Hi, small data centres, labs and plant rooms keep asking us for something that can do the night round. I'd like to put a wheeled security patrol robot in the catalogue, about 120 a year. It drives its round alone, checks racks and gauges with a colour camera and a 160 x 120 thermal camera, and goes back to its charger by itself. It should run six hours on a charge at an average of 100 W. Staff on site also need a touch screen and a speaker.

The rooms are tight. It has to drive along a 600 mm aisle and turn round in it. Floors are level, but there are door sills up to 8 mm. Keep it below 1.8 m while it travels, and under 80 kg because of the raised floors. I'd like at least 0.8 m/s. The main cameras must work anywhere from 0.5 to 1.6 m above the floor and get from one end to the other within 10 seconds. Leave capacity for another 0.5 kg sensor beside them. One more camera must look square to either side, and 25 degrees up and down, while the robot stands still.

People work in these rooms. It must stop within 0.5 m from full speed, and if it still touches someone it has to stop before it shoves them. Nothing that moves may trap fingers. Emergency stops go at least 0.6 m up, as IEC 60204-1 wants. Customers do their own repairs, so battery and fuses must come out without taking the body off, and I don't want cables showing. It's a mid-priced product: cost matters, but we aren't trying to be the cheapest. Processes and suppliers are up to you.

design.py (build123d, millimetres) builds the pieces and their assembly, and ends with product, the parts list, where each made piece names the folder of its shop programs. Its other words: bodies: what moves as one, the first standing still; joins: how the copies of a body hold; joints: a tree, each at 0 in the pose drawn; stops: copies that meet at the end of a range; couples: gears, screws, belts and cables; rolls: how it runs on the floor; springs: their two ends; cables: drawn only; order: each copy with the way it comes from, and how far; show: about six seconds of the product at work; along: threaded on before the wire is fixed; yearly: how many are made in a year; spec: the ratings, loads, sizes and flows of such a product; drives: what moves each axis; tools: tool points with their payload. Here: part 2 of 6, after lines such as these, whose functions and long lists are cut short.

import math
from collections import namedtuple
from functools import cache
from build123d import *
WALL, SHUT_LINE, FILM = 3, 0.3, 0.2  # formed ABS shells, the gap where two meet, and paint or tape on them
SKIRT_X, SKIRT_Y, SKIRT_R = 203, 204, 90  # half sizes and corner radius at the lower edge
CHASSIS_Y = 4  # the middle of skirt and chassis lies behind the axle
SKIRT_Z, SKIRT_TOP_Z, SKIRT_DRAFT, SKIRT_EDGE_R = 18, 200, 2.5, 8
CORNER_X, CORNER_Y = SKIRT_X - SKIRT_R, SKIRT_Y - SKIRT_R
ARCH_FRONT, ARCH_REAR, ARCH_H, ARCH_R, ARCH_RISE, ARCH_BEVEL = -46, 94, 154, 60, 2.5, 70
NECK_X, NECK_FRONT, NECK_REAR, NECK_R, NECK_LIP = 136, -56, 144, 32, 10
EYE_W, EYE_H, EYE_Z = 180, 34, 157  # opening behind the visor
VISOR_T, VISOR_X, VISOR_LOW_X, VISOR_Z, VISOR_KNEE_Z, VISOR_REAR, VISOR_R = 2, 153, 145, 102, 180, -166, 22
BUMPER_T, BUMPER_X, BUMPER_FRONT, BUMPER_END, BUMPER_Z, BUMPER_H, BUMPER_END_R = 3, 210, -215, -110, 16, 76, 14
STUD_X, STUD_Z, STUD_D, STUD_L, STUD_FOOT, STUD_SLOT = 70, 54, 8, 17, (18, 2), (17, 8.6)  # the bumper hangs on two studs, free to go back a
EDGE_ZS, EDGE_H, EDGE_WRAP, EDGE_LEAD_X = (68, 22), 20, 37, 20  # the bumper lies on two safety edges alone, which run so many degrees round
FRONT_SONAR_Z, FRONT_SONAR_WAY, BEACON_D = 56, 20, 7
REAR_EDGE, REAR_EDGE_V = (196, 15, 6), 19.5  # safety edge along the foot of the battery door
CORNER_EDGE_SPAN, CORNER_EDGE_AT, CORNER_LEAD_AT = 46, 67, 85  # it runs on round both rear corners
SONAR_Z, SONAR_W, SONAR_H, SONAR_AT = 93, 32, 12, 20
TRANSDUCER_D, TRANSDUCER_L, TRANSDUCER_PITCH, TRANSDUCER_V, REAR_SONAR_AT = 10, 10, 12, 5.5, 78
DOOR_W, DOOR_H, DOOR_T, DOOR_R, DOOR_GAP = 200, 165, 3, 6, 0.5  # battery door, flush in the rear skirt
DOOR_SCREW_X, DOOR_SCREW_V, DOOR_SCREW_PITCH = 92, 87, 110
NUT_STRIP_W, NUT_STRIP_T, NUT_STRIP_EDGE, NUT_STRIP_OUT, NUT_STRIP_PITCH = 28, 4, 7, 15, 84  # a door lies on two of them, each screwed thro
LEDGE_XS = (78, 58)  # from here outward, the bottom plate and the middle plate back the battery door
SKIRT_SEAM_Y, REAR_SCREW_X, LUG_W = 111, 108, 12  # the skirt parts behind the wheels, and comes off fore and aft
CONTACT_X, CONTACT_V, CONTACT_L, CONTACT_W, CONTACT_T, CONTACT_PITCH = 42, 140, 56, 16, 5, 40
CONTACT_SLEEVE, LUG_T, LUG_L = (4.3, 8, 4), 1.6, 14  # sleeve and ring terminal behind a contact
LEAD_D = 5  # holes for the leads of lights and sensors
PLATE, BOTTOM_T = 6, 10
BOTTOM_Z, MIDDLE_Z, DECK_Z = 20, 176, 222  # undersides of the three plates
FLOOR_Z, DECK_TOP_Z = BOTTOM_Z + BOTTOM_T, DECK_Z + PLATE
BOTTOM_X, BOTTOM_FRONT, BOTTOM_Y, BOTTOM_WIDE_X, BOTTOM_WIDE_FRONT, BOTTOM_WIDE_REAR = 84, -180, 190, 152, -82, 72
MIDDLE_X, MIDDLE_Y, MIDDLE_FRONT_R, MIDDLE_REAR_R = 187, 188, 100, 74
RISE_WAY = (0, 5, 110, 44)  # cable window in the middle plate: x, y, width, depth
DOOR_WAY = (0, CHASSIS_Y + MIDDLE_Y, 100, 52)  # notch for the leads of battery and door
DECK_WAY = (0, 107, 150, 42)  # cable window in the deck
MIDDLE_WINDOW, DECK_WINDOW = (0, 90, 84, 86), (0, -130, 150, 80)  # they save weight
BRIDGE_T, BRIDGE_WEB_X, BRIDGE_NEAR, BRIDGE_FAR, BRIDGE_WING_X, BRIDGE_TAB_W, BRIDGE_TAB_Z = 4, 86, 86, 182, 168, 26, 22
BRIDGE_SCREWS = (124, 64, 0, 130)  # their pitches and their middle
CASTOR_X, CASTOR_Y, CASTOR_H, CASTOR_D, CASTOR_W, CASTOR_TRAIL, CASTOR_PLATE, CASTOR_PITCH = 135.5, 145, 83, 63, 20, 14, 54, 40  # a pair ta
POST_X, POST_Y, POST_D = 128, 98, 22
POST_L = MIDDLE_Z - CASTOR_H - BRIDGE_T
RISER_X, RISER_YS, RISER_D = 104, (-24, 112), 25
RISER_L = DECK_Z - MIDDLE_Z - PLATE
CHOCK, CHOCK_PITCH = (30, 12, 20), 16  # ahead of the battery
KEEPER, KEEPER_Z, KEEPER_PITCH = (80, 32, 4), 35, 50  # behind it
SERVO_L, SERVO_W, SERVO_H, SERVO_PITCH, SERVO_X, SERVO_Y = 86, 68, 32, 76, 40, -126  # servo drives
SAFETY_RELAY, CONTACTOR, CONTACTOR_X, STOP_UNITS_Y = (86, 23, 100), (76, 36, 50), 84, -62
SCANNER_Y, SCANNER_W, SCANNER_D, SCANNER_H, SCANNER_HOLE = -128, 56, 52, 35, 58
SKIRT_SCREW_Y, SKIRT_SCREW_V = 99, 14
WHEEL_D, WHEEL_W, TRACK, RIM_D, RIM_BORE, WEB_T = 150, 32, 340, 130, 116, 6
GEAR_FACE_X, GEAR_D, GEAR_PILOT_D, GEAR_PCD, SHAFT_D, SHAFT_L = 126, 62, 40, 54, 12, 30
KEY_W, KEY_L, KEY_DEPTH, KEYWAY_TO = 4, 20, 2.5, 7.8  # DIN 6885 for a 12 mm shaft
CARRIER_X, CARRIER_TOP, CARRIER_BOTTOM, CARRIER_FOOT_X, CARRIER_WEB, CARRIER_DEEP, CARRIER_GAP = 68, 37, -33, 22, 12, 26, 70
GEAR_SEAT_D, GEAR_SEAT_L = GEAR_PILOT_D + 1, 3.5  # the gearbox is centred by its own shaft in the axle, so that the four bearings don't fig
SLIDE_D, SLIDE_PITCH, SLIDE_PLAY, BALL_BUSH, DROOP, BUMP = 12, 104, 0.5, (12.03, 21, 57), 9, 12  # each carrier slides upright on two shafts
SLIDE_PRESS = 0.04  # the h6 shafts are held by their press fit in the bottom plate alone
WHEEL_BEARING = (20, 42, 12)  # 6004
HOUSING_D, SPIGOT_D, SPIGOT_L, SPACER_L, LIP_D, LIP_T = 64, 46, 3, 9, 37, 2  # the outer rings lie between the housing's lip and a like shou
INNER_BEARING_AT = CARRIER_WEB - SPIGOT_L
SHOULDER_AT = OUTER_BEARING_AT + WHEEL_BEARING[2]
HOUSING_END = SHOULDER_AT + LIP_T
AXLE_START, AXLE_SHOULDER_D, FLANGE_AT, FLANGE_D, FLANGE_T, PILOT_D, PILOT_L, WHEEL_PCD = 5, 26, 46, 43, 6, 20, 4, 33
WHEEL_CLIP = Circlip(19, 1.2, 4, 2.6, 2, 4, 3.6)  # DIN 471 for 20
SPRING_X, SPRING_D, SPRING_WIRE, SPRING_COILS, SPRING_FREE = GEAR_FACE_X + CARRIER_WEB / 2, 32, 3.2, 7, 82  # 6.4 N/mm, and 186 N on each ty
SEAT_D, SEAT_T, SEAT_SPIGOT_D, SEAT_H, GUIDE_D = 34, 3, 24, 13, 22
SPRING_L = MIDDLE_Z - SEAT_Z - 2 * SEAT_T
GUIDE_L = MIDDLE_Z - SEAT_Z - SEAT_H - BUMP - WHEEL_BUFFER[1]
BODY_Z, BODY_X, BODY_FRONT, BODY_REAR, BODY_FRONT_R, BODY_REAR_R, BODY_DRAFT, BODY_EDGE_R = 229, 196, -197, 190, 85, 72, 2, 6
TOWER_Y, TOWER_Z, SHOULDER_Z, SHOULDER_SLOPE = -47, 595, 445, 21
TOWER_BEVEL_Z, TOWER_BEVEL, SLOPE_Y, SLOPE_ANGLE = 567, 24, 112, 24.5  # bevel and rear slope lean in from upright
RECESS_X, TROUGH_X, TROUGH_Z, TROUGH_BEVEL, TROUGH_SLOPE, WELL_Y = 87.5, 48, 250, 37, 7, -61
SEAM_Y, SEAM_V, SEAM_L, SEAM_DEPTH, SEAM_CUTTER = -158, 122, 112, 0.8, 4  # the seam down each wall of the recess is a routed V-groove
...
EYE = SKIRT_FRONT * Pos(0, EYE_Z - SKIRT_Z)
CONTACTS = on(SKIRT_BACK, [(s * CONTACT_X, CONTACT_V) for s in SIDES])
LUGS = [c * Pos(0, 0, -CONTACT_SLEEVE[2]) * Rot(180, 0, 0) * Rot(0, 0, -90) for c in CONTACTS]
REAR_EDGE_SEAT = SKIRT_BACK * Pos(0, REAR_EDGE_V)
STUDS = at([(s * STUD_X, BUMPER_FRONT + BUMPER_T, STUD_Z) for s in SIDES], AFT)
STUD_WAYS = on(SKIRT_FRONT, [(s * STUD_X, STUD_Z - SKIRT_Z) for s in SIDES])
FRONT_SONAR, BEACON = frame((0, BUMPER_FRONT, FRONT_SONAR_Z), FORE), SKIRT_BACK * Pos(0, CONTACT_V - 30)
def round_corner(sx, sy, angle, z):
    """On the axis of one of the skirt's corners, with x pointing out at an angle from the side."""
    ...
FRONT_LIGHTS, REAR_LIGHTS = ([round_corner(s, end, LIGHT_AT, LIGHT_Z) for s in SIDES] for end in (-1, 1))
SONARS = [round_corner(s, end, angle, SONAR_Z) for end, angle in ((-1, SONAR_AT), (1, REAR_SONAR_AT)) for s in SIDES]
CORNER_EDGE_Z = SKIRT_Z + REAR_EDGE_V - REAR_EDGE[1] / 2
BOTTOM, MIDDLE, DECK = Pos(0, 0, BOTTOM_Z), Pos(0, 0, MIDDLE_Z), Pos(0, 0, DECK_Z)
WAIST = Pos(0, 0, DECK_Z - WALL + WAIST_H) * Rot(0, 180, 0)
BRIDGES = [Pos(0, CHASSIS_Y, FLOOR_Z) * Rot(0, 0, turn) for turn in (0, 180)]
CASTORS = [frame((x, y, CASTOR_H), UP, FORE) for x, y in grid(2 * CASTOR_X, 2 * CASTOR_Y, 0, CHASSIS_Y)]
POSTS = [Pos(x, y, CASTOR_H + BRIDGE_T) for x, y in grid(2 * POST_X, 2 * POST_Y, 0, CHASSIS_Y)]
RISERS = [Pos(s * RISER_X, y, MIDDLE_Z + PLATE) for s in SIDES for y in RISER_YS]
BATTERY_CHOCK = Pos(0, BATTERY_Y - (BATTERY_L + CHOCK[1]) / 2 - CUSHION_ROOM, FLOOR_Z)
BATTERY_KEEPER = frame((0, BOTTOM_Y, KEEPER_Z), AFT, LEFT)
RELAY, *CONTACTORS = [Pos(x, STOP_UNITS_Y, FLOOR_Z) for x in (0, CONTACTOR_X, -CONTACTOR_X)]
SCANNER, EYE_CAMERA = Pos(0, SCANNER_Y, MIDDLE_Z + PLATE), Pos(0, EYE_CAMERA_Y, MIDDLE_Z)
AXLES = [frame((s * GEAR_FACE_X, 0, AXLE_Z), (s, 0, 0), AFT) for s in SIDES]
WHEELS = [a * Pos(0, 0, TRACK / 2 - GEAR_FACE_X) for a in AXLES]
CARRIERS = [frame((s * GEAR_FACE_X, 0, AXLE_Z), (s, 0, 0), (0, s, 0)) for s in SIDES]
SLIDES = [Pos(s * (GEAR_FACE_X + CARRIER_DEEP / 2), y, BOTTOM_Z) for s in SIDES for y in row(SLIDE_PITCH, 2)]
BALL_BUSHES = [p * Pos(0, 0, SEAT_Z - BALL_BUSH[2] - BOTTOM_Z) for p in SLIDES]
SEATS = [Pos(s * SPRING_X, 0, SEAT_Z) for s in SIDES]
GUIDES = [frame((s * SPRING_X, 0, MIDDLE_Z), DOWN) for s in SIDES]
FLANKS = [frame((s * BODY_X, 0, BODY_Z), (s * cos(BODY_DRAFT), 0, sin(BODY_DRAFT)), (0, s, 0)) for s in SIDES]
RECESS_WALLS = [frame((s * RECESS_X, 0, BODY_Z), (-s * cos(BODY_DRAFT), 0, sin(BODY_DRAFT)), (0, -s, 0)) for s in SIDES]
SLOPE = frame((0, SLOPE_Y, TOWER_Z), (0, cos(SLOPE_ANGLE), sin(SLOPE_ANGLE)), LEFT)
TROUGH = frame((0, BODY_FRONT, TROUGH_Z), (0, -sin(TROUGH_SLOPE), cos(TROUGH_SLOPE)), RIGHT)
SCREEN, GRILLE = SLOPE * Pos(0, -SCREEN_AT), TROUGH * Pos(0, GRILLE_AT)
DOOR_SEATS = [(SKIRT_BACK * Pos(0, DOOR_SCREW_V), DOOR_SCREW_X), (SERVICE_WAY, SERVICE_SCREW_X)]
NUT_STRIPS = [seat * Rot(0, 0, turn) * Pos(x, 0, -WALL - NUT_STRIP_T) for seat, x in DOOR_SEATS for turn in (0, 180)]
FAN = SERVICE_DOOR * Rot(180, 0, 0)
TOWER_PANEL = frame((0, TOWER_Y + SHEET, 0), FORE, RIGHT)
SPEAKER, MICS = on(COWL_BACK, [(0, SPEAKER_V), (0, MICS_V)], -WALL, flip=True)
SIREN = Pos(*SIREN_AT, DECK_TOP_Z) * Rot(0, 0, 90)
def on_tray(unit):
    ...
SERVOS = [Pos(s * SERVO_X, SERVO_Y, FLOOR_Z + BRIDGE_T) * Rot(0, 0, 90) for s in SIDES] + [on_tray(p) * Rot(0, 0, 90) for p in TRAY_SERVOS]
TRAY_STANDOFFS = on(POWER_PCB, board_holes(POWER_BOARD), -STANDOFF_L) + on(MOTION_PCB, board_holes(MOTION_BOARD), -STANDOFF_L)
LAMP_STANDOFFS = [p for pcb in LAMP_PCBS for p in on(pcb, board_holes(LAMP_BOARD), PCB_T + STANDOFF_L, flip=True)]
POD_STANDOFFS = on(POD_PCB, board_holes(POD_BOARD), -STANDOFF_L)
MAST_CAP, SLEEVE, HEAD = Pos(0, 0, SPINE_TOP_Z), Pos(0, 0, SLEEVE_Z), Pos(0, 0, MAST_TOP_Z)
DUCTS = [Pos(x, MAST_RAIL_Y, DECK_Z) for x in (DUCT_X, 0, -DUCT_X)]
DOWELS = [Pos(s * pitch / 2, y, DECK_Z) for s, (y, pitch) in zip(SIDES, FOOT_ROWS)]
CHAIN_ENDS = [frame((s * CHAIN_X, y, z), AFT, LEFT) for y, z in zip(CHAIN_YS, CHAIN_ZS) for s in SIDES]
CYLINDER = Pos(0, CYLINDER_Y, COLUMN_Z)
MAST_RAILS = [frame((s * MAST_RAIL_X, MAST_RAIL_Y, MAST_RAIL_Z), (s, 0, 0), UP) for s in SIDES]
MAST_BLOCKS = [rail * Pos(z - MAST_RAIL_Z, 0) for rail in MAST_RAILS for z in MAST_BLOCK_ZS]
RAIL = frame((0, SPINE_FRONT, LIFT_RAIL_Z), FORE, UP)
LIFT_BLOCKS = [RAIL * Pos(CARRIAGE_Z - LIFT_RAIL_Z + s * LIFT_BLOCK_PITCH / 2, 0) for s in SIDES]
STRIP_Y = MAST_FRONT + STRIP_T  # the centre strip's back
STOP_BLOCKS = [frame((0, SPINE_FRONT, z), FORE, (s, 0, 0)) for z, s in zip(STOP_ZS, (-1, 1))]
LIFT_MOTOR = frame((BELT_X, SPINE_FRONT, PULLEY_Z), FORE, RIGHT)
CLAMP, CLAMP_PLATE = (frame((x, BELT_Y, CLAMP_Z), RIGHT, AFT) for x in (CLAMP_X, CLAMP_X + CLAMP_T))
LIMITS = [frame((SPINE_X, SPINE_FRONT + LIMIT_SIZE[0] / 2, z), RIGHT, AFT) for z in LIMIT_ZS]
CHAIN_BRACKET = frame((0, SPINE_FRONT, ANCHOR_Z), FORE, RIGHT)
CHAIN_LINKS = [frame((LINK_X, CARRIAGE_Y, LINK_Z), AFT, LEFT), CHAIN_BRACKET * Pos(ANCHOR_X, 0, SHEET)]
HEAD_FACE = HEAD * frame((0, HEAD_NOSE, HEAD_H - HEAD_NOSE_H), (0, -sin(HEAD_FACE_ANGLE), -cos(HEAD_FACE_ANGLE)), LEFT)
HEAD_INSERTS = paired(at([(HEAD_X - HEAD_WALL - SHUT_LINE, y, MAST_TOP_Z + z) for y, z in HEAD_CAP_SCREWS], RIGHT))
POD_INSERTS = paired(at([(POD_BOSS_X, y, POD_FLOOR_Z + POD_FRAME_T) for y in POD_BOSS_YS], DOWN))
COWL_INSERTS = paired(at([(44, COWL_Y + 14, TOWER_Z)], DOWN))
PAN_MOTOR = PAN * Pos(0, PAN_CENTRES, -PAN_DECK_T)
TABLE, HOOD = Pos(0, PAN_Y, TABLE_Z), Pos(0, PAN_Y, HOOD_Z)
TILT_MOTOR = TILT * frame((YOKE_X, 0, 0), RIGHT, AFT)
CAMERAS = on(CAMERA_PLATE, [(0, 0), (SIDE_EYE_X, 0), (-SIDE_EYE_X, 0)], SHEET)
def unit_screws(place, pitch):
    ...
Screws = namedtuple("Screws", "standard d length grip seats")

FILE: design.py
SCREWS = {name: Screws(*entry) for name, entry in {
    "Bridge screw": (SUNK, 5, 10, BRIDGE_T, [p for bridge in BRIDGES for p in on(bridge, grid(*BRIDGE_SCREWS), BRIDGE_T)]),
    "Castor screw": (BUTTON, 6, 12, 2, [p for c in CASTORS for p in on(c, grid(CASTOR_PITCH, CASTOR_PITCH), -2, flip=True)]),
    "Post screw": (CAP, 8, 20, BRIDGE_T, [p * Pos(0, 0, -BRIDGE_T) * Rot(180, 0, 0) for p in POSTS]),
    "Middle plate screw": (CAP, 8, 20, PLATE, [p * Pos(0, 0, POST_L + PLATE) for p in POSTS]),
    "Riser screw": (CAP, 8, 20, PLATE, [p * Pos(0, 0, -PLATE) * Rot(180, 0, 0) for p in RISERS]),
    "Deck screw": (CAP, 8, 20, PLATE, [p * Pos(0, 0, RISER_L + PLATE) for p in RISERS]),
    "Hub screw": (CAP, 5, 50, HOUSING_END, [p for a in AXLES for p in on(a, round_of(GEAR_PCD, 4), HOUSING_END)]),
    "Wheel screw": (CAP, 5, 12, WEB_T, [p for a in AXLES for p in on(a, round_of(WHEEL_PCD, 4), FLANGE_AT + FLANGE_T + WEB_T)]),
    "Seat screw": (CAP, 5, 16, 7, [p * Pos(0, 0, 7) for p in SEATS]),
    "Guide screw": (CAP, 6, 16, PLATE, [g * Pos(0, 0, -PLATE) * Rot(180, 0, 0) for g in GUIDES]),
    "Chock screw": (CAP, 5, 25, CHOCK[2], on(BATTERY_CHOCK, [(s * CHOCK_PITCH / 2, 0) for s in SIDES], CHOCK[2])),
    "Keeper screw": (CAP, 4, 12, KEEPER[2], on(BATTERY_KEEPER, [(s * KEEPER_PITCH / 2, BOTTOM_Z + BOTTOM_T / 2 - KEEPER_Z) for s in SIDES], KEEPER[2])),
    "Stop unit screw": (CAP, 4, 10, 2, unit_screws(RELAY, SAFETY_RELAY[0] - 10) + [p for c in CONTACTORS for p in unit_screws(c, CONTACTOR[0] - 10)]),
    "Wheel drive screw": (CAP, 4, 12, 2 + BRIDGE_T, [p for s in SERVOS[:2] for p in unit_screws(s, SERVO_PITCH)]),
    "Scanner screw": (CAP, 3, 10, PLATE, on(SCANNER, round_of(44, 3, 90), -PLATE, flip=True)),
    "Obstacle camera screw": (CAP, 3, 10, PLATE, on(EYE_CAMERA, [(22.5, 0), (-22.5, 0)], PLATE)),
    "Skirt screw": (BUTTON, 4, 8, WALL, paired(on(SKIRT_SIDES[0], [(CHASSIS_Y + s * SKIRT_SCREW_Y, SKIRT_SCREW_V) for s in SIDES]))),
    "Rear skirt screw": (BUTTON, 3, 10, WALL + FILM / 2, on(SKIRT_BACK, [(s * REAR_SCREW_X, z - SKIRT_Z + 0.4) for s in SIDES for z in (BOTTOM_Z + BOTTOM_T / 2, MIDDLE_Z + PLATE / 2)], FILM / 2)),
    "Bumper screw": (BUTTON, 4, 8, LARGE_WASHER[2], [p * Pos(0, 0, STUD_L + LARGE_WASHER[2]) for p in STUDS]),
    "Door screw": (BUTTON, 4, 8, DOOR_T, [p for seat, x in DOOR_SEATS for p in on(seat, grid(2 * x, DOOR_SCREW_PITCH))]),
    "Nut strip screw": (BUTTON, 4, 8, WALL, [p for strip in NUT_STRIPS for p in on(strip, [(NUT_STRIP_OUT, v) for v in row(NUT_STRIP_PITCH, 2)], NUT_STRIP_T + WALL)]),
    "Contact screw": (CAP, 3, 8, DOOR_T, [p for c in CONTACTS for p in on(c, [(s * CONTACT_PITCH / 2, 0) for s in SIDES], -DOOR_T, flip=True)]),
    "Terminal screw": (BUTTON, 4, 10, CONTACT_SLEEVE[2] + LUG_T, [p * Pos(0, 0, LUG_T) for p in LUGS]),
    "Waist screw": (BUTTON, 4, 8, WALL, at([(x, y, DECK_Z - WALL) for x, y in grid(312, 150, 0, 10)], DOWN)),
    "Foot screw": (CAP, 6, 12, FOOT_T - FOOT_SINK, at([(x, y, COLUMN_Z - FOOT_SINK) for y, pitch in FOOT_ROWS for x in row(pitch, 3)], UP)),
    "Column screw": (CAP, 5, 20, 6, paired(at([(x, y, COLUMN_Z - 6) for x, y in COLUMN_PORTS], DOWN))),
    "Cylinder screw": (CAP, 4, 16, 7, on(CYLINDER, grid(CYLINDER_PITCH, CYLINDER_PITCH), -7, flip=True)),
    "Mast rail screw": (CAP, 3, 10, 5.5, [p for r in MAST_RAILS for p in on(r, [(u, 0) for u in row(MAST_RAIL.pitch, MAST_RAIL_HOLES)], 5.5)]),
    "Mast block screw": (CAP, 3, 8, COLUMN_OUT_X - COLUMN_SEAT_X + SHIM[2], [p for b in MAST_BLOCKS for p in on(b, grid(MAST_RAIL.along, MAST_RAIL.across), COLUMN_OUT_X - MAST_RAIL_X)]),
    "Lift rail screw": (CAP, 4, 16, LIFT_RAIL.height - LIFT_RAIL.sink, on(RAIL, [(u, 0) for u in row(LIFT_RAIL.pitch, LIFT_RAIL_HOLES)], LIFT_RAIL.height - LIFT_RAIL.sink)),
    "Shoe screw": (CAP, 4, 20, SHOE_T, paired(at([(SPINE_X - SPINE_WALL / 2, y, SHOE_Z) for y in SPINE_END_YS], DOWN))),
    "Mast cap screw": (SUNK, 4, 16, CAP_T, paired(at([(SPINE_X - SPINE_WALL / 2, y, MAST_TOP_Z) for y in SPINE_END_YS], UP))),
    "Stop block screw": (CAP, 5, 30, 24, [p for b in STOP_BLOCKS for p in on(b, [(s * STOP_SCREW_X, STOP_SCREW_AT) for s in SIDES], 24)]),
    "Strip screw": (BUTTON, 4, 12, STRIP_T, on(STOP_BLOCKS[0], [(s * STRIP_SCREW_X, STOP_STRIP_AT) for s in SIDES], SPINE_FRONT - STRIP_Y + STRIP_T)),
    "Sleeve front screw": (BUTTON, 4, 12, STRIP_T, on(STOP_BLOCKS[1], [(s * STRIP_SCREW_X, STOP_STRIP_AT) for s in SIDES], SPINE_FRONT - MAST_FRONT)),
    "Sleeve foot screw": (BUTTON, 3, 8, SLEEVE_T, paired(at([(SLEEVE_SCREW_XS[0], MAST_FRONT, SHOE_Z + SHOE_T / 2)], FORE))),
    "Sleeve screw": (BUTTON, 4, 10, SLEEVE_T, paired(at([(SLEEVE_SCREW_XS[1], MAST_REAR, SPINE_TOP_Z + CAP_T / 2)], AFT))),
    "Back screw": (BUTTON, 3, 5, SLEEVE_T, paired(at([(BACK_SCREW_X, MAST_REAR, z) for z in BACK_SCREW_ZS], AFT))),
    "Carriage screw": (SUNK, 4, 12, CARRIAGE_PAD + CARRIAGE_T, [p for b in LIFT_BLOCKS for p in on(b, grid(LIFT_RAIL.along, LIFT_RAIL.across), LIFT_RAIL.top + CARRIAGE_PAD + CARRIAGE_T)]),
    "Clamp screw": (SUNK, 4, 16, CARRIAGE_T, at([(27, CARRIAGE_Y - CARRIAGE_T, z) for z in CLAMP_SCREW_ZS], FORE)),
    "Belt screw": (CAP, 3, 12, CLAMP_PLATE_T, on(CLAMP_PLATE, grid(*CLAMP_PITCH), CLAMP_PLATE_T)),
    "Motor plate screw": (CAP, 5, 12, MOTOR_PLATE_T, on(LIFT_MOTOR, grid(28, 30, -BELT_X), MOTOR_PLATE_T)),
    "Lift motor screw": (SUNK, 4, 12, MOTOR_PLATE_T, on(LIFT_MOTOR, round_of(LIFT_PCD, 4), MOTOR_PLATE_T)),
    "Tension screw": (CAP, 5, 25, FORK_Z - SHOE_Z, at([(BELT_X, BELT_Y + s * TENSION_PITCH / 2, SHOE_Z) for s in SIDES], DOWN)),
    "Limit switch screw": (CAP, 3, 12, LIMIT_SIZE[2], [p for switch in LIMITS for p in on(switch, [(0, 7), (0, -7)], LIMIT_SIZE[2])]),
    "Fixed end screw": (SUNK, 3, 6, COLUMN_WEB, [p for end in CHAIN_ENDS[:2] for p in on(end, [(0, s * LINK_PITCH / 2) for s in SIDES], -COLUMN_WEB, flip=True)]),
    "Moving end screw": (BUTTON, 3, 5, SHEET, [p for end in CHAIN_ENDS[2:] for p in on(end, [(0, s * LINK_PITCH / 2) for s in SIDES], -SHEET, flip=True)]),
    "Chain arm screw": (BUTTON, 3, 8, SHEET, paired(at([(SPINE_X + SHEET, MAST_RAIL_Y, CHAIN_ZS[1] + s * CHAIN_ARM_H / 4) for s in SIDES], RIGHT))),
    "Chain bracket screw": (BUTTON, 3, 8, SHEET, on(CHAIN_BRACKET, [(-18, 8), (-18, -8)], SHEET)),
    "Chain link screw": (SUNK, 3, 10, CARRIAGE_T, on(CHAIN_LINKS[0], [(0, s * LINK_PITCH / 2) for s in SIDES], -CARRIAGE_T, flip=True)),
    "Chain anchor screw": (BUTTON, 3, 6, SHEET, on(CHAIN_LINKS[1], [(0, s * LINK_PITCH / 2) for s in SIDES], -SHEET, flip=True)),
    "Head screw": (CAP, 4, 10, HEAD_WALL, paired(on(HEAD, HEAD_FOOT_SCREWS, HEAD_WALL))),
    "Head camera screw": (BUTTON, 3, 8, HEAD_WALL, on(HEAD_FACE, [(s * HEAD_SCREW_AT[0], HEAD_SCREW_AT[1]) for s in SIDES])),
    "Head cap screw": (BUTTON, 3, 8, HEAD_WALL + 0.3, [p * Pos(0, 0, HEAD_WALL + 0.3) for p in HEAD_INSERTS]),
    "Pod screw": (CAP, 3, 12, POD_FRAME_T, paired(at([(CARRIAGE_X - WING_T / 2, POD_BACK_Y - POD_FRAME_T, z) for z in WING_ZS], FORE))),
    "Pan deck screw": (BUTTON, 4, 12, POD_FRAME_T, paired(at([(24, POD_BACK_Y, PAN_DECK_Z - PAN_DECK_T / 2)], AFT))),
    "Pan motor screw": (CAP, 3, 12, PAN_DECK_T, on(PAN_MOTOR, [(s * PAN_MOTOR_PITCH / 2, 0) for s in SIDES], PAN_DECK_T)),
    "Camera plate screw": (CAP, 3, 8, SHEET, paired(at([(26, PAN_DECK_FRONT - SHEET, PAN_DECK_Z - PAN_DECK_T / 2)], FORE))),
    "Camera screw": (CAP, 2, 5, SHEET, [p for c, v in zip(CAMERAS, (14, 8, 8)) for p in on(c, [(0, v), (0, -v)], -SHEET, flip=True)]),
    "Pod shell screw": (BUTTON, 3, 8, POD_FRAME_T, [p * Pos(0, 0, POD_FRAME_T) for p in POD_INSERTS]),
    "Roof screw": (CAP, 3, 25, ROOF_SEAT_Z - CAMERA_PLATE_TOP, paired(at([(*ROOF_SCREW_AT, ROOF_SEAT_Z)], UP))),
    "Yoke screw": (CAP, 3, 8, YOKE_BASE, on(TABLE, [(2, 15), (2, -17)], YOKE_BASE)),
    "Tilt motor screw": (CAP, 2, 5, 2, on(TILT_MOTOR, [(3, -8), (-3, -8)], 2)),
    "Hood screw": (CAP, 2, 6, (HOOD_D - TABLE_D) / 2, paired(at([(HOOD_D / 2, PAN_Y, TABLE_Z - TABLE_T / 2)], RIGHT))),
    "Cheek screw": (CAP, 5, 8, SHEET, paired(at([(CHEEK_FOOT_X, y, DECK_TOP_Z + SHEET) for y in CHEEK_FOOT_YS], UP))),
    "Shoulder bracket screw": (CAP, 5, 8, SHEET, paired(at([(SHOULDER_FOOT_X, y, DECK_TOP_Z + SHEET) for y in SHOULDER_FOOT_YS], UP))),
    "Recess screw": (BUTTON, 3, 8, WALL, paired(on(RECESS_WALLS[0], [(-y, v) for y, v in RECESS_SCREWS]))),
    "Tower screw": (BUTTON, 3, 6, SHEET, paired(on(TOWER_PANEL, TOWER_SCREWS, SHEET))),
    "Hatch screw": (BUTTON, 3, 12, HATCH_T + FRAME_T + WALL, paired(on(FLANKS[0], HATCH_SCREWS, FRAME_T + HATCH_T))),
    "Lens screw": (BUTTON, 3, 12, LENS_T + FRAME_T + WALL, paired(on(FLANKS[0], LENS_SCREWS, FRAME_T + LENS_T))),
    "Tray screw": (CAP, 4, 8, SHEET, paired(at([(TRAY_SCREW_X, CHEEK_REAR + SHEET, z) for z in TRAY_SCREW_ZS], AFT))),
    "Controller screw": (CAP, 4, 6, 2, [p for s in SERVOS[2:] for p in unit_screws(s, SERVO_PITCH)]),
    "Unit screw": (CAP, 3, 6, 2, [p for u in (ROUTER, SWITCH, AMPLIFIER) for p in unit_screws(on_tray(u), u[2] - 10)] + on(on_tray(COMPUTER), grid(COMPUTER[2] - 10, 60), 2)),
    "Tray board screw": (CAP, 3, 6, PCB_T, [p * Pos(0, 0, STANDOFF_L + PCB_T) for p in TRAY_STANDOFFS]),
    "Lamp board screw": (CAP, 3, 6, PCB_T, [p * Pos(0, 0, STANDOFF_L + PCB_T) for p in LAMP_STANDOFFS]),
    "Pod board screw": (CAP, 3, 6, PCB_T, [p * Pos(0, 0, STANDOFF_L + PCB_T) for p in POD_STANDOFFS]),
    "Screen screw": (BUTTON, 3, 6, WALL, on(SCREEN, grid(*SCREEN_PITCH), -WALL, flip=True)),
    "Cowl screw": (BUTTON, 3, 8, WALL, [p * Pos(0, 0, WALL) for p in COWL_INSERTS]),
    "Speaker screw": (BUTTON, 3, 12, WALL + SPEAKER_T, on(SPEAKER, grid(SPEAKER_PITCH, SPEAKER_PITCH), -WALL, flip=True)),
    "Fan screw": (BUTTON, 4, 25, WALL + FAN_T, on(FAN, grid(FAN_PITCH, FAN_PITCH), -WALL, flip=True)),
    "Siren screw": (CAP, 4, 6, 2, unit_screws(SIREN, SIREN_PITCH)),
}.items()}

# Screws that end in a nut: the nut, its standard, and how far beyond the grip it sits
Nuts = namedtuple("Nuts", "name standard beyond")
NUTS = {f"{name} screw": Nuts(f"{name} nut", standard, beyond) for names, standard, beyond in (
    ("Hatch Lens Tower Recess Controller Unit Tray Roof", CLINCH, SHEET), ("Castor", CLINCH, BRIDGE_T), ("Back", CLINCH, SLEEVE_T), ("Fan Speaker", NYLOC, 0), ("Tension", JAM, SPINE_Z - FORK_Z)) for name in names.split()}

# Screws that lie on a serrated lock washer. All others without a lock nut take medium thread lock, or a nylon patch where they pass a plastic.
WASHERS = {f"{name} screw": f"{name} lock washer" for name in ("Wheel drive", "Cheek", "Shoulder bracket", "Foot", "Terminal")}
for name in WASHERS:
    rise = LOCK_WASHER[SCREWS[name].d][2]
    SCREWS[name] = SCREWS[name]._replace(grip=SCREWS[name].grip + rise, seats=[p * Pos(0, 0, rise) for p in SCREWS[name].seats])


# ---- Features that many pieces share. Each works on the part that is being built; origin is where that part lies.
def bore(origin, places, d, depth, above=0):
    """Round holes that go down from the places."""
    with Locations(*[origin.inverse() * p * Pos(0, 0, above) for p in places]):
        Cylinder(d / 2, depth + above, align=UNDER, mode=Mode.SUBTRACT)


def countersink(origin, places, mouth, d):
    with Locations(*[origin.inverse() * p for p in places]):
        Cone(d / 2, mouth / 2, (mouth - d) / 2, align=UNDER, mode=Mode.SUBTRACT)


def clear(origin, *names, counterbore=0):
    """Clearance holes for sets of screws, with the seats of sunk heads."""
    for screws in map(SCREWS.get, names):
        bore(origin, screws.seats, CLEAR[screws.d], screws.grip + 0.5, above=0.5)
        if screws.standard == SUNK:
            countersink(origin, screws.seats, 2.24 * screws.d + 0.05, CLEAR[screws.d])
        if counterbore:
            bore(origin, screws.seats, CAP_HEAD[screws.d] + 1, 0, above=counterbore)


def mouths(screws):
    return [p * Pos(0, 0, -screws.grip) for p in screws.seats]


def tap(origin, *names, through=0):
    """Tapped holes for sets of screws: through a wall, or blind with the drill's run-out."""
    for screws in map(SCREWS.get, names):
        pitch, depth = PITCH[screws.d], through or math.ceil(screws.length - screws.grip + 1.5)
        bore(origin, mouths(screws), screws.d, depth, above=0.1)
        if not through:
            bore(origin, mouths(screws), screws.d - pitch, depth + math.ceil(3 * pitch))


def clinch(origin, *names):
    """Holes for self-clinching nuts."""
    for name in names:
        bore(origin, mouths(SCREWS[name]), CLINCH_NUT[SCREWS[name].d][0], NUTS[name].beyond + 0.1, above=0.1)


def tapped(origin, *names):
    """The threads that a bought unit comes with."""
    for screws in map(SCREWS.get, names):
        bore(origin, mouths(screws), screws.d, screws.length - screws.grip + 1)


def window(origin, place, width, height, radius, depth):
    """An opening with round corners, cut both ways from a place."""
    with BuildSketch(Plane(origin.inverse() * place)) as opening:
        RectangleRounded(width, height, radius)
    extrude(opening.sketch, amount=depth, both=True, mode=Mode.SUBTRACT)


def plan(half, front, rear, front_r, rear_r):
    """An outline from above, with round corners."""
    with BuildSketch() as outline:
        with Locations((0, (front + rear) / 2)):
            Rectangle(2 * half, rear - front)
        fillet([v for v in outline.vertices() if abs(v.Y - front) < 0.01], front_r)
        fillet([v for v in outline.vertices() if abs(v.Y - rear) < 0.01], rear_r)
    return outline.sketch


def figure(points, radius=0):
    """A polygon, its corners rounded."""
    turn = sum(a[0] * b[1] - a[1] * b[0] for a, b in zip(points, [*points[1:], points[0]]))
    with BuildSketch() as outline:
        Polygon(*(points if turn > 0 else points[::-1]), align=None)
        if radius:
            fillet(outline.vertices(), radius)
    return outline.sketch


def both_halves(points):
    return [*points, *[(-x, y) for x, y in reversed(points)]]


def bent(points, t, *radii):
    """The section of a bent sheet, from the corners of its middle line and the inside radius of all bends, or of each."""
    line = [Vector(p) for p in points]
    runs = [(b - a).normalized() for a, b in zip(line, line[1:])]
    corners = list(zip(line, [runs[0], *runs], [*runs, runs[-1]], [0, *radii * len(line)]))
    edge = lambda side: [(p + Vector(UP).cross(a + b) * (side * t / 2 / (1 + a.dot(b))), side * a.cross(b).Z, radius) for p, a, b, radius in corners]
    rim = edge(-1) + edge(1)[::-1]
    with BuildSketch() as section:
        Polygon(*[(p.X, p.Y) for p, _, _ in rim], align=None)
        for point, turn, radius in rim:
            if abs(turn) > 0.01:
                fillet(section.vertices().sort_by_distance(point)[0], radius + t * (turn < 0))
    return section.sketch


def creases(part, above):
    """The edges above a height at which two faces meet at an angle."""
    normals = {}
    for face in part.faces():
        for edge in face.edges():
            normals.setdefault(edge, []).append(face.normal_at(edge @ 0.5))
    return [e for e, n in normals.items() if len(n) == 2 and n[0].dot(n[1]) < 0.999 and (e @ 0.5).Z > above]


def turned(profile):
    """A round piece from its half section, as (diameter, z)."""
    with BuildPart() as piece:
        revolve(Plane.XZ * figure([(d / 2, z) for d, z in profile]), Axis.Z)
    return piece.part


# ---- Skirt
PAST = 12  # how far the forms run on beyond the shells' trimmed edges


def skirt_r(z):
    return SKIRT_R - (z - SKIRT_Z) * tan(SKIRT_DRAFT)


@cache
def skirt_form(inset, arches=True):
    """The skirt as a solid, inset from its outer face."""
    grown, narrower = PAST * tan(SKIRT_DRAFT) - inset, inset * tan(45 - ARCH_BEVEL / 2)
    with BuildPart() as form:
        with BuildSketch(Plane(origin=(0, CHASSIS_Y, -PAST))):
            RectangleRounded(2 * (SKIRT_X + grown), 2 * (SKIRT_Y + grown), SKIRT_R + grown)
        extrude(amount=PAST + SKIRT_TOP_Z - SKIRT_Z - inset, taper=SKIRT_DRAFT)
        fillet(form.edges().group_by(Axis.Z)[-1], SKIRT_EDGE_R - inset)
        for s, side in zip(SIDES, SKIRT_SIDES if arches else ()):  # the raised arch over each wheel
            middle = SKIRT.inverse() * side * Pos(s * (ARCH_FRONT + ARCH_REAR) / 2, 0, -inset - 0.5)
            extrude(middle * plan((ARCH_REAR - ARCH_FRONT) / 2 - narrower, -2 * PAST, ARCH_H - narrower, 10, ARCH_R - narrower), amount=ARCH_RISE + 0.5, taper=ARCH_BEVEL)
        split(bisect_by=Plane.XY.offset(1 - PAST))
    return form.part


def neck_opening():
    return plan(NECK_X - NECK_LIP, NECK_FRONT + NECK_LIP, NECK_REAR - NECK_LIP, NECK_R - NECK_LIP, NECK_R - NECK_LIP)


def scanner_slot():
    """From the scanner back into the neck, so that the skirt slides off past it."""
    with BuildSketch() as slot:
        with Locations((0, SCANNER_Y / 2)):
            SlotCenterToCenter(-SCANNER_Y, SCANNER_HOLE, rotation=90)
    return slot.sketch


def doorway(width, height):
    """Width, height and corner radius of the opening that a door lies in."""
    return width + 2 * DOOR_GAP, height + 2 * DOOR_GAP, DOOR_R + DOOR_GAP


def lead_holes(places, height):
    """Holes in the skirt's corners, behind lights and sensors."""
    return [p * frame((skirt_r(p.position.Z + height), 0, height), (cos(SKIRT_DRAFT), 0, sin(SKIRT_DRAFT))) for p in places]


TRANSDUCERS = [frame((skirt_r(SONAR_Z + TRANSDUCER_V), v, TRANSDUCER_V), RIGHT) for v in row(TRANSDUCER_PITCH, 2)]
SONAR_HOLES = [p * t for p in SONARS for t in TRANSDUCERS]
SONAR_WAY = SKIRT_FRONT * Pos(0, FRONT_SONAR_Z - SKIRT_Z)  # the front sonar goes back into it with the bumper
EDGE_LEADS = on(SKIRT_FRONT, [(EDGE_LEAD_X, z + EDGE_H / 2 - SKIRT_Z) for z in EDGE_ZS])
SKIRT_LEADS = lead_holes(FRONT_LIGHTS + REAR_LIGHTS, 7) + EDGE_LEADS + lead_holes([round_corner(s, 1, CORNER_LEAD_AT, CORNER_EDGE_Z) for s in SIDES], REAR_EDGE[1] / 2)


def one_side(part, way):
    """What lies ahead of the skirt's seam, or behind it."""
    with BuildPart() as piece:
        add(part)
        split(bisect_by=Plane(frame((0, SKIRT_SEAM_Y + way[1] * SHUT_LINE / 2, 0), way)))
    return piece.part


@cache
def whole_skirt():
    with BuildPart() as skirt:
        add(skirt_form(0))
        add(skirt_form(WALL), mode=Mode.SUBTRACT)
        split(bisect_by=Plane.XY)
        for opening in (neck_opening(), scanner_slot()):
            extrude(Pos(0, 0, SKIRT_TOP_Z - SKIRT_Z) * opening, amount=-2 * WALL, mode=Mode.SUBTRACT)
        window(SKIRT, EYE, EYE_W, EYE_H, 8, 5)
        window(SKIRT, DOORWAY, *doorway(DOOR_W, DOOR_H + 2 * DOOR_R), 5)
        for way in STUD_WAYS:
            window(SKIRT, way, *STUD_SLOT, 3, 5)
        bore(SKIRT, SONAR_HOLES, TRANSDUCER_D + 0.2, WALL + 2, above=1)
        bore(SKIRT, SKIRT_LEADS, LEAD_D, WALL + 1, above=1)
        bore(SKIRT, [SONAR_WAY], FRONT_SONAR_WAY, WALL + 1, above=1)
        clear(SKIRT, "Skirt screw", "Rear skirt screw", "Nut strip screw")
    return skirt.part


@cache
def make_skirt():
    return one_side(whole_skirt(), FORE)


@cache
def make_rear_skirt():
    return one_side(whole_skirt(), AFT)

def visor_outline():
    """From the front."""
    top = SKIRT_TOP_Z - SKIRT_Z + 4 * VISOR_T
    with BuildSketch() as outline:
        add(figure(both_halves([(VISOR_LOW_X, VISOR_Z - SKIRT_Z), (VISOR_X, VISOR_KNEE_Z - SKIRT_Z), (VISOR_X, top)])))
        fillet(outline.vertices().group_by(Axis.Y)[0], VISOR_R)
    return outline.sketch


@cache
def make_visor():
    with BuildPart() as visor:
        add(skirt_form(-VISOR_T, False))
        extrude(SKIRT.inverse() * SKIRT_FRONT * visor_outline(), amount=SKIRT_R, both=True, mode=Mode.INTERSECT)
        cut_off(HERE, frame((0, VISOR_REAR, 0), AFT))
        add(skirt_form(0, False), mode=Mode.SUBTRACT)
    return visor.part


@cache
def whole_top_cover():
    """The dark top of the skirt, under the waist."""
    flat = skirt_r(SKIRT_TOP_Z) - SKIRT_EDGE_R + 2
    with BuildPart() as cover:
        with BuildSketch():
            with Locations((0, CHASSIS_Y)):
                RectangleRounded(2 * (CORNER_X + flat), 2 * (CORNER_Y + flat), flat)
            with Locations((0, VISOR_REAR + 0.3)):
                Rectangle(2 * SKIRT_X, SKIRT_R, align=(Align.CENTER, Align.MAX), mode=Mode.SUBTRACT)
            add(plan(NECK_X + 3, NECK_FRONT - 3, NECK_REAR + 3, NECK_R, NECK_R), mode=Mode.SUBTRACT)
            add(scanner_slot(), mode=Mode.SUBTRACT)
        extrude(amount=VISOR_T)
    return cover.part


@cache
def make_top_cover():
    return one_side(whole_top_cover(), FORE)


@cache
def make_rear_top_cover():
    return one_side(whole_top_cover(), AFT)


BUMPER_LINE = both_halves([(BUMPER_X - BUMPER_T / 2, BUMPER_FRONT + BUMPER_T / 2), (BUMPER_X - BUMPER_T / 2, BUMPER_END)][::-1])


@cache
def make_bumper():
    with BuildPart() as bumper:
        extrude(bent(BUMPER_LINE, BUMPER_T, SKIRT_R), amount=BUMPER_H)
        with BuildSketch(Plane.YZ) as side:
            with Locations((BUMPER_END, 0)):
                RectangleRounded(2 * SKIRT_R, BUMPER_H, BUMPER_END_R, align=(Align.MAX, Align.MIN))
        extrude(side.sketch, amount=SKIRT_X + SKIRT_R, both=True, mode=Mode.INTERSECT)
        bore(BUMPER, [FRONT_SONAR], TRANSDUCER_D + 0.2, BUMPER_T)
    return bumper.part


STUD_OUTSIDE = [(STUD_D - 2 * LEAD_IN, STUD_L), (STUD_D, STUD_L - LEAD_IN), (STUD_D, STUD_FOOT[1]), STUD_FOOT, (STUD_FOOT[0], 0)]


@cache
def make_bumper_stud():
    with BuildPart() as stud:
        add(turned([(4 - PITCH[4], STUD_L), *STUD_OUTSIDE, (4 - PITCH[4], 0)]))
        tap(STUDS[0], "Bumper screw")
    return stud.part


@cache
def make_battery_door():
    with BuildPart() as door:
        with BuildSketch():
            RectangleRounded(DOOR_W, DOOR_H, DOOR_R)
        extrude(amount=DOOR_T)
        bore(DOOR, [BEACON], BEACON_D, DOOR_T)
        bore(DOOR, [REAR_EDGE_SEAT], LEAD_D, DOOR_T)
        bore(DOOR, CONTACTS, CONTACT_SLEEVE[1] + 0.5, DOOR_T)
        clear(DOOR, "Door screw", "Contact screw")
    return door.part


@cache
def make_nut_strip():
    with BuildPart() as strip:
        with BuildSketch():
            with Locations((NUT_STRIP_W / 2 - NUT_STRIP_EDGE, 0)):
                RectangleRounded(NUT_STRIP_W, DOOR_SCREW_PITCH + 2 * NUT_STRIP_EDGE, 3)
        extrude(amount=NUT_STRIP_T)
        tap(NUT_STRIPS[0], "Door screw", "Nut strip screw", through=NUT_STRIP_T)
    return strip.part


@cache
def make_charging_contact():
    """Its middle screw clamps the lead's terminal through a brass sleeve, clear of the door's plastic."""
    with BuildPart() as contact:
        with BuildSketch():
            RectangleRounded(CONTACT_L, CONTACT_W, 4)
        extrude(amount=CONTACT_T)
        tap(CONTACTS[0], "Contact screw", "Terminal screw", through=CONTACT_T)
    return contact.part


# ---- Chassis
def skirt_back(z):
    """The inside of the rear skirt, at a height."""
    return CHASSIS_Y + CORNER_Y + skirt_r(z) - WALL / cos(SKIRT_DRAFT)


@cache
def make_bottom_plate():
    back = skirt_back(FLOOR_Z)
    half = [(BOTTOM_X, BOTTOM_FRONT), (BOTTOM_X, BOTTOM_WIDE_FRONT), (BOTTOM_WIDE_X, BOTTOM_WIDE_FRONT), (BOTTOM_WIDE_X, BOTTOM_WIDE_REAR), (BOTTOM_X, BOTTOM_WIDE_REAR)]
    half += [(BOTTOM_X, BOTTOM_Y - 14), (REAR_SCREW_X + LUG_W / 2, back - 5.5), (REAR_SCREW_X + LUG_W / 2, back), (LEDGE_XS[0], back), (LEDGE_XS[0] - 8, BOTTOM_Y)]  # a lug for the rear skirt and its door, round the castor's sweep
    with BuildPart() as plate:
        extrude(figure(both_halves(half), 3), amount=BOTTOM_T)
        bore(BOTTOM, SLIDES, SLIDE_D - SLIDE_PRESS, 0, above=BOTTOM_T)
        tap(BOTTOM, "Bridge screw", "Wheel drive screw", "Chock screw", "Stop unit screw", through=BOTTOM_T)
        tap(BOTTOM, "Rear skirt screw", through=LUG_W)
        tap(BOTTOM, "Keeper screw")
    return plate.part


@cache
def make_battery_chock():
    with BuildPart() as chock:
        Box(*CHOCK, align=ON)
        clear(BATTERY_CHOCK, "Chock screw")
    return chock.part


@cache
def make_battery_keeper():
    """Screwed to the bottom plate's edge, through the battery door."""
    with BuildPart() as keeper:
        with BuildSketch():
            RectangleRounded(*KEEPER[:2], 4)
        extrude(amount=KEEPER[2])
        clear(BATTERY_KEEPER, "Keeper screw")
    return keeper.part


@cache
def make_castor_bridge():
    """A hat section that carries two castors and two posts; its end tabs hold the skirt."""
    wing, low = CASTOR_H + BRIDGE_T / 2 - FLOOR_Z, BRIDGE_TAB_Z - FLOOR_Z
    tab = lambda z: (CORNER_X + skirt_r(z + FLOOR_Z) - (WALL + BRIDGE_T / 2) / cos(SKIRT_DRAFT), z)
    half = [(BRIDGE_WEB_X, BRIDGE_T / 2), (BRIDGE_WEB_X, wing), tab(wing), tab(low)]
    outline = [(SKIRT_X, BRIDGE_NEAR), (SKIRT_X, BRIDGE_NEAR + BRIDGE_TAB_W), (BRIDGE_WING_X + 10, BRIDGE_NEAR + BRIDGE_TAB_W), (BRIDGE_WING_X, BRIDGE_NEAR + BRIDGE_TAB_W + 10), (BRIDGE_WING_X, BRIDGE_FAR - 12), (BRIDGE_WING_X - 12, BRIDGE_FAR)]
    with BuildPart() as bridge:
        extrude(Plane.XZ * bent(both_halves(half[::-1]), BRIDGE_T, BRIDGE_T), amount=-BRIDGE_FAR)
        extrude(figure(both_halves(outline)), amount=CASTOR_H, both=True, mode=Mode.INTERSECT)
        clinch(BRIDGES[0], "Castor screw")
        tap(BRIDGES[0], "Skirt screw", through=BRIDGE_T)
        clear(BRIDGES[0], "Bridge screw", "Post screw")
        clear(BRIDGES[1], "Wheel drive screw")
    return bridge.part


@cache
def make_middle_plate():
    inner, outer = LEDGE_XS[1], REAR_SCREW_X + LUG_W / 2
    with BuildPart() as plate:
        extrude(plan(MIDDLE_X, CHASSIS_Y - MIDDLE_Y, CHASSIS_Y + MIDDLE_Y, MIDDLE_FRONT_R, MIDDLE_REAR_R), amount=PLATE)
        with BuildSketch():  # lugs for the rear skirt and its door
            with Locations(*[(s * (inner + outer) / 2, skirt_back(MIDDLE_Z + PLATE)) for s in SIDES]):
                RectangleRounded(outer - inner, LUG_W, 2, align=(Align.CENTER, Align.MAX))
        extrude(amount=PLATE)
        for way in (RISE_WAY, DOOR_WAY, MIDDLE_WINDOW):
            window(HERE, Pos(*way[:2]), *way[2:], 12, PLATE)
        bore(MIDDLE, SLIDES, SLIDE_D + SLIDE_PLAY, 0, above=DECK_Z)
        tap(MIDDLE, "Rear skirt screw")
        clear(MIDDLE, "Middle plate screw", "Riser screw", "Guide screw", "Scanner screw", "Obstacle camera screw")
    return plate.part


def body_plan(inset):
    return plan(BODY_X - inset, BODY_FRONT + inset, BODY_REAR - inset, BODY_FRONT_R - inset, BODY_REAR_R - inset)


@cache
def make_deck():
    with BuildPart() as deck:
        extrude(body_plan(DECK_INSET), amount=PLATE)
        for way in (DECK_WAY, DECK_WINDOW):
            window(HERE, Pos(*way[:2]), *way[2:], 12, PLATE)
        for s in SIDES:  # the sleeve's aprons pass through
            slot = [(s * x, y) for x, y in ((SLEEVE_SIDE, COLUMN_FRONT), (SLEEVE_SIDE, SLEEVE_BACK), (APRON_X - APRON_PLAY, SLEEVE_BACK))]
            extrude(bent(slot, SLEEVE_T + 2 * APRON_PLAY, SLEEVE_REAR_R - APRON_PLAY), amount=PLATE, dir=UP, mode=Mode.SUBTRACT)
        bore(DECK, DUCTS, DUCT_D, 0, above=PLATE)
        bore(DECK, DOWELS, 6 - PRESS, 0, above=PLATE)
        clear(DECK, "Deck screw")
        tap(DECK, "Foot screw", "Waist screw", "Cheek screw", "Shoulder bracket screw", "Siren screw", through=PLATE)
    return deck.part


def pillar(d, length, depth):
    """A bar with an M8 thread in each end."""
    c, core = LEAD_IN, 8 - 1.2
    outside = [(d - 2 * c, 0), (d, c), (d, length - c), (d - 2 * c, length)]
    with BuildPart() as bar:
        add(turned([(0, 0), *outside, (0, length)]))
        ends = [Rot(180, 0, 0), Pos(0, 0, length)]
        bore(HERE, ends, 8, depth)
        bore(HERE, ends, core, depth + 5)
    return bar.part


POST_THREAD, RISER_THREAD = 18, 16


@cache
def make_post():
    return pillar(POST_D, POST_L, POST_THREAD)


@cache
def make_riser():
    return pillar(RISER_D, RISER_L, RISER_THREAD)


@cache
def waist_form(inset):
    """The waist tray as a solid, upside down: a rim round the deck, and a neck round the risers."""
    with BuildPart() as form:
        extrude(Pos(0, 0, -PAST) * body_plan(WAIST_INSET + inset - PAST * tan(3)), amount=PAST + WAIST_H - inset, taper=3)
        extrude(plan(NECK_X + 2 - inset, NECK_FRONT - 2 + inset, NECK_REAR + 2 - inset, NECK_R - inset, NECK_R - inset), amount=WAIST_NECK_H - inset, taper=5)
        floor = form.edges().filter_by(lambda e: abs((e @ 0.5).Z - WAIST_H + inset) < 0.01 and abs((e @ 0).Z - (e @ 1).Z) < 0.01)
        root = floor.filter_by(lambda e: abs(e.center().X) < NECK_X + 5 and NECK_FRONT - 5 < e.center().Y < NECK_REAR + 5)
        fillet(root, WALL + inset)
        fillet(creases(form.part, 0), BODY_EDGE_R - inset)
    return form.part


@cache
def make_waist_tray():
    with BuildPart() as tray:
        add(waist_form(0))
        add(waist_form(WALL), mode=Mode.SUBTRACT)
        split(bisect_by=Plane.XY)
        extrude(neck_opening(), amount=WAIST_NECK_H, mode=Mode.SUBTRACT)
        clear(WAIST, "Waist screw")
    return tray.part


# ---- Wheel drive
def carrier_outline():
    low = CARRIER_TOP - BALL_BUSH[2]
    with BuildSketch() as outline:
        add(figure(both_halves([(CARRIER_X, CARRIER_TOP), (CARRIER_X, low), (CARRIER_GAP / 2 + 3, low), (CARRIER_FOOT_X, CARRIER_BOTTOM)])))
        fillet([v for v in outline.vertices() if abs(v.X) < CARRIER_X - 1], 7)
        fillet([v for v in outline.vertices() if abs(v.X) > CARRIER_X - 1], 2)
    return outline.sketch


@cache
def make_wheel_carrier():
    """It slides upright."""
    face, tops = Pos(0, 0, CARRIER_WEB), [p * Pos(0, 0, BALL_BUSH[2]) for p in BALL_BUSHES[:2]]
    with BuildPart() as carrier:
        extrude(carrier_outline(), amount=CARRIER_DEEP)
        with Locations(face):  # room for the bearing housing
            Box(CARRIER_GAP, 2 * CARRIER_X, CARRIER_DEEP, align=ON, mode=Mode.SUBTRACT)
        bore(HERE, [face], LIP_D, CARRIER_WEB)
        bore(HERE, [Rot(180, 0, 0)], GEAR_SEAT_D, GEAR_SEAT_L)
        bore(HERE, [face], SPIGOT_D, SPIGOT_L)
        countersink(HERE, [face], SPIGOT_D + 2 * LEAD_IN, SPIGOT_D)
        bore(CARRIERS[0], tops, BALL_BUSH[1] + SLIP, BALL_BUSH[2])
        countersink(CARRIERS[0], tops, BALL_BUSH[1] + 2 * LEAD_IN, BALL_BUSH[1])
        clear(CARRIERS[0], "Hub screw")
        tap(CARRIERS[0], "Seat screw")
    return carrier.part


HOUSING_START = INNER_BEARING_AT + 0.2
HOUSING_OUTSIDE = [(SPIGOT_D - 0.03 - 2 * LEAD_IN, HOUSING_START), (SPIGOT_D - 0.03, HOUSING_START + LEAD_IN), (SPIGOT_D - 0.03, CARRIER_WEB), (HOUSING_D - 1, CARRIER_WEB), (HOUSING_D, CARRIER_WEB + 0.5), (HOUSING_D, HOUSING_END)]
HOUSING_INSIDE = [(WHEEL_BEARING[1] + 2 * LEAD_IN, HOUSING_START), (WHEEL_BEARING[1], HOUSING_START + LEAD_IN), (WHEEL_BEARING[1], SHOULDER_AT), (LIP_D, SHOULDER_AT), (LIP_D, HOUSING_END)]


@cache
def make_bearing_housing():
    with BuildPart() as housing:
        add(turned(HOUSING_OUTSIDE + HOUSING_INSIDE[::-1]))
        clear(AXLES[0], "Hub screw")
    return housing.part


SPACER_D = WHEEL_BEARING[1] - 0.2


@cache
def make_bearing_spacer():
    return turned([(LIP_D, 0), (SPACER_D, 0), (SPACER_D, SPACER_L), (LIP_D, SPACER_L)])


AXLE_D, AXLE_END = WHEEL_BEARING[0] + 0.01, FLANGE_AT + FLANGE_T + PILOT_L  # k5 under the bearings
AXLE_INNER = [(AXLE_D - 2, AXLE_START), (AXLE_D, AXLE_START + 1), (AXLE_D, SHOULDER_AT), (AXLE_SHOULDER_D, SHOULDER_AT), (AXLE_SHOULDER_D, FLANGE_AT), (FLANGE_D, FLANGE_AT)]
AXLE_OUTER = [(PILOT_D - 0.03 - 2 * LEAD_IN, AXLE_END), (PILOT_D - 0.03, AXLE_END - LEAD_IN), (PILOT_D - 0.03, FLANGE_AT + FLANGE_T), (FLANGE_D, FLANGE_AT + FLANGE_T)]


def clip_groove(d, clip, z):
    """The groove of a circlip that bears on the face at z."""
    add(turned([(clip.groove, z - clip.t - 0.1), (d + 1, z - clip.t - 0.1), (d + 1, z), (clip.groove, z)]), mode=Mode.SUBTRACT)


def keyway(start, length):
    with Locations((0, 0, start)):
        Box(KEYWAY_TO, KEY_W, length, align=(Align.MIN, Align.CENTER, Align.MIN), mode=Mode.SUBTRACT)


@cache
def make_axle():
    with BuildPart() as axle:
        add(turned([(SHAFT_D + SLIP, AXLE_START), *AXLE_INNER, *AXLE_OUTER[::-1], (SHAFT_D + SLIP, AXLE_END)]))
        countersink(HERE, [frame((0, 0, AXLE_START), DOWN)], SHAFT_D + 2 * LEAD_IN, SHAFT_D)
        clip_groove(AXLE_D, WHEEL_CLIP, INNER_BEARING_AT)
        keyway(AXLE_START, AXLE_END)
        tap(AXLES[0], "Wheel screw", through=FLANGE_T)
    return axle.part


WEB_AT = GEAR_FACE_X + FLANGE_AT + FLANGE_T - TRACK / 2
RIM_END = WEB_AT + WEB_T
WHEEL_OUTSIDE = [(RIM_D - 2, -WHEEL_W / 2), (RIM_D, 1 - WHEEL_W / 2), (RIM_D, RIM_END)]
WHEEL_INSIDE = [(RIM_BORE, -WHEEL_W / 2), (RIM_BORE, WEB_AT - 3), (RIM_BORE - 6, WEB_AT), (PILOT_D + 2 * LEAD_IN, WEB_AT), (PILOT_D, WEB_AT + LEAD_IN), (PILOT_D, RIM_END)]


@cache
def make_wheel_centre():
    with BuildPart() as centre:
        add(turned(WHEEL_OUTSIDE + WHEEL_INSIDE[::-1]))
        clear(WHEELS[0], "Wheel screw")
    return centre.part


SEAT_OUTSIDE = [(SEAT_SPIGOT_D - 2, SEAT_H), (SEAT_SPIGOT_D, SEAT_H - 1), (SEAT_SPIGOT_D, SEAT_T), (SEAT_D, SEAT_T), (SEAT_D, 0)]
GUIDE_OUTSIDE = [(GUIDE_D - 2, GUIDE_L), (GUIDE_D, GUIDE_L - 1), (GUIDE_D, SEAT_T), (SEAT_D, SEAT_T), (SEAT_D, 0)]


@cache
def make_spring_seat():
    with BuildPart() as seat:
        add(turned([(0, SEAT_H), *SEAT_OUTSIDE, (0, 0)]))
        clear(SEATS[0], "Seat screw", counterbore=SEAT_H)
    return seat.part


@cache
def make_spring_guide():
    with BuildPart() as guide:
        add(turned([(0, GUIDE_L), *GUIDE_OUTSIDE, (0, 0)]))
        tap(GUIDES[0], "Guide screw", through=GUIDE_L)
    return guide.part


@cache
def make_wheel_spring():
    return turned([(SPRING_D - 2 * SPRING_WIRE, 0), (SPRING_D, 0), (SPRING_D, SPRING_L), (SPRING_D - 2 * SPRING_WIRE, SPRING_L)])


# ---- Body
def body_block(inset, front, rear, front_r, rear_r, past=PAST):
    grown = past * tan(BODY_DRAFT) - inset
    outline = plan(BODY_X + grown, front - grown, rear + grown, front_r + grown, rear_r + grown)
    extrude(Pos(0, 0, -past) * outline, amount=past + TOWER_Z - BODY_Z - inset, taper=BODY_DRAFT)


def cut_off(origin, place, inset=0):
    """Takes away all that lies above a plane."""
    split(bisect_by=Plane(origin.inverse() * place * Pos(0, 0, -inset)), keep=Keep.BOTTOM)


@cache
def recess_form(inset):
    """The room between the shoulders: a trough for the pod, and behind it a well for the mast."""
    half = [(TROUGH_X + inset * tan(TROUGH_BEVEL / 2), -inset), (RECESS_X + 20, (RECESS_X + 20 - TROUGH_X) * tan(TROUGH_BEVEL) - inset / cos(TROUGH_BEVEL)), (RECESS_X + 20, -SKIRT_R)]
    with BuildSketch() as section:
        add(figure(both_halves(half[::-1])))
        fillet([v for v in section.vertices() if abs(v.X) < RECESS_X], 12 + inset)
    with BuildPart() as floor:
        extrude(BODY.inverse() * TROUGH * Pos(0, -20) * Rot(90, 0, 0) * section.sketch, amount=-SKIRT_Y)
        cut_off(BODY, frame((0, WELL_Y, BODY_Z), (0, cos(BODY_DRAFT), sin(BODY_DRAFT))), inset)
        fillet([e for e in creases(floor.part, 0) if abs((e @ 0.5).X) < RECESS_X + 19 and (e @ 0.5).Y > WELL_Y - 20], BODY_EDGE_R + 8 - inset)
    walls = [(RECESS_X + inset + z * tan(BODY_DRAFT), z) for z in (-2 * PAST, TOWER_Z - BODY_Z)]
    with BuildPart() as room:
        extrude(Plane.XZ.offset(10 - BODY_FRONT) * figure(both_halves(walls)), amount=BODY_FRONT - 30)
        add(floor.part, mode=Mode.SUBTRACT)
        fillet([e for e in creases(room.part, -PAST) if BODY_FRONT - 9 < (e @ 0.5).Y < WELL_Y + 5 and (e @ 0.5).Z < SKIRT_R], WALL + inset)
    return room.part


@cache
def front_form(inset):
    with BuildPart() as form:
        body_block(inset, BODY_FRONT, TOWER_Y + 40, BODY_FRONT_R, 30)
        cut_off(BODY, frame((0, TOWER_Y, SHOULDER_Z), (0, -sin(SHOULDER_SLOPE), cos(SHOULDER_SLOPE))), inset)
        add(recess_form(inset), mode=Mode.SUBTRACT)
        fillet(creases(form.part, 1 - PAST), BODY_EDGE_R - inset)
    return form.part


GRILLE_VENTS = on(GRILLE, [(x, 0) for x in row(GRILLE_PITCH, GRILLE_HOLES)])
SEAMS = [wall * Pos(-s * SEAM_Y, SEAM_V, -SEAM_DEPTH) * Rot(0, s * 45, 0) * Pos(-s * SEAM_CUTTER / 2, 0) for s, wall in zip(SIDES, RECESS_WALLS)]


def body_half(shell, way):
    with BuildPart() as half:
        add(shell)
        split(bisect_by=Plane(frame((way[0] * SHUT_LINE / 2, 0, 0), way)))
    return half.part


@cache
def whole_front_body():
    with BuildPart() as shell:
        add(front_form(0))
        add(front_form(WALL), mode=Mode.SUBTRACT)
        split(bisect_by=Plane.XY)
        cut_off(HERE, frame((0, TOWER_Y - SHUT_LINE, 0), AFT))
        with BuildSketch(*[Plane(BODY.inverse() * p) for p in SEAMS]):
            SlotCenterToCenter(SEAM_L, SEAM_CUTTER, rotation=90)
        extrude(amount=SEAM_CUTTER, mode=Mode.SUBTRACT)
        bore(BODY, GRILLE_VENTS, LEAD_D, WALL + 1, above=1)
        clear(BODY, "Recess screw", "Hatch screw")
    return shell.part


@cache
def make_right_front_body():
    return body_half(whole_front_body(), RIGHT)


@cache
def make_left_front_body():
    return body_half(whole_front_body(), LEFT)


def tower_bevel(s):
    return frame((s * (BODY_X - (TOWER_BEVEL_Z - BODY_Z) * tan(BODY_DRAFT)), 0, TOWER_BEVEL_Z), (s * cos(TOWER_BEVEL), 0, sin(TOWER_BEVEL)))


@cache
def rear_form(inset, past=PAST):
    """The tower as a solid, which runs on past its front and lower edges."""
    with BuildPart() as form:
        body_block(inset, TOWER_Y - past - 33, BODY_REAR, 30, BODY_REAR_R, past)
        for plane in (SLOPE, tower_bevel(1), tower_bevel(-1)):
            cut_off(BODY, plane, inset)
        fillet(creases(form.part, 1 - past), BODY_EDGE_R + 2 - inset)
    return form.part


def side_windows(origin, place, s=1):
    for u, v, width, height in (HATCHWAY, LAMPWAY):
        window(origin, place * Pos(s * u, v), width, height, 8, 8)


COWL_WAY, COWL_WAY_D = Pos(0, COWL_Y + 14, TOWER_Z), 12
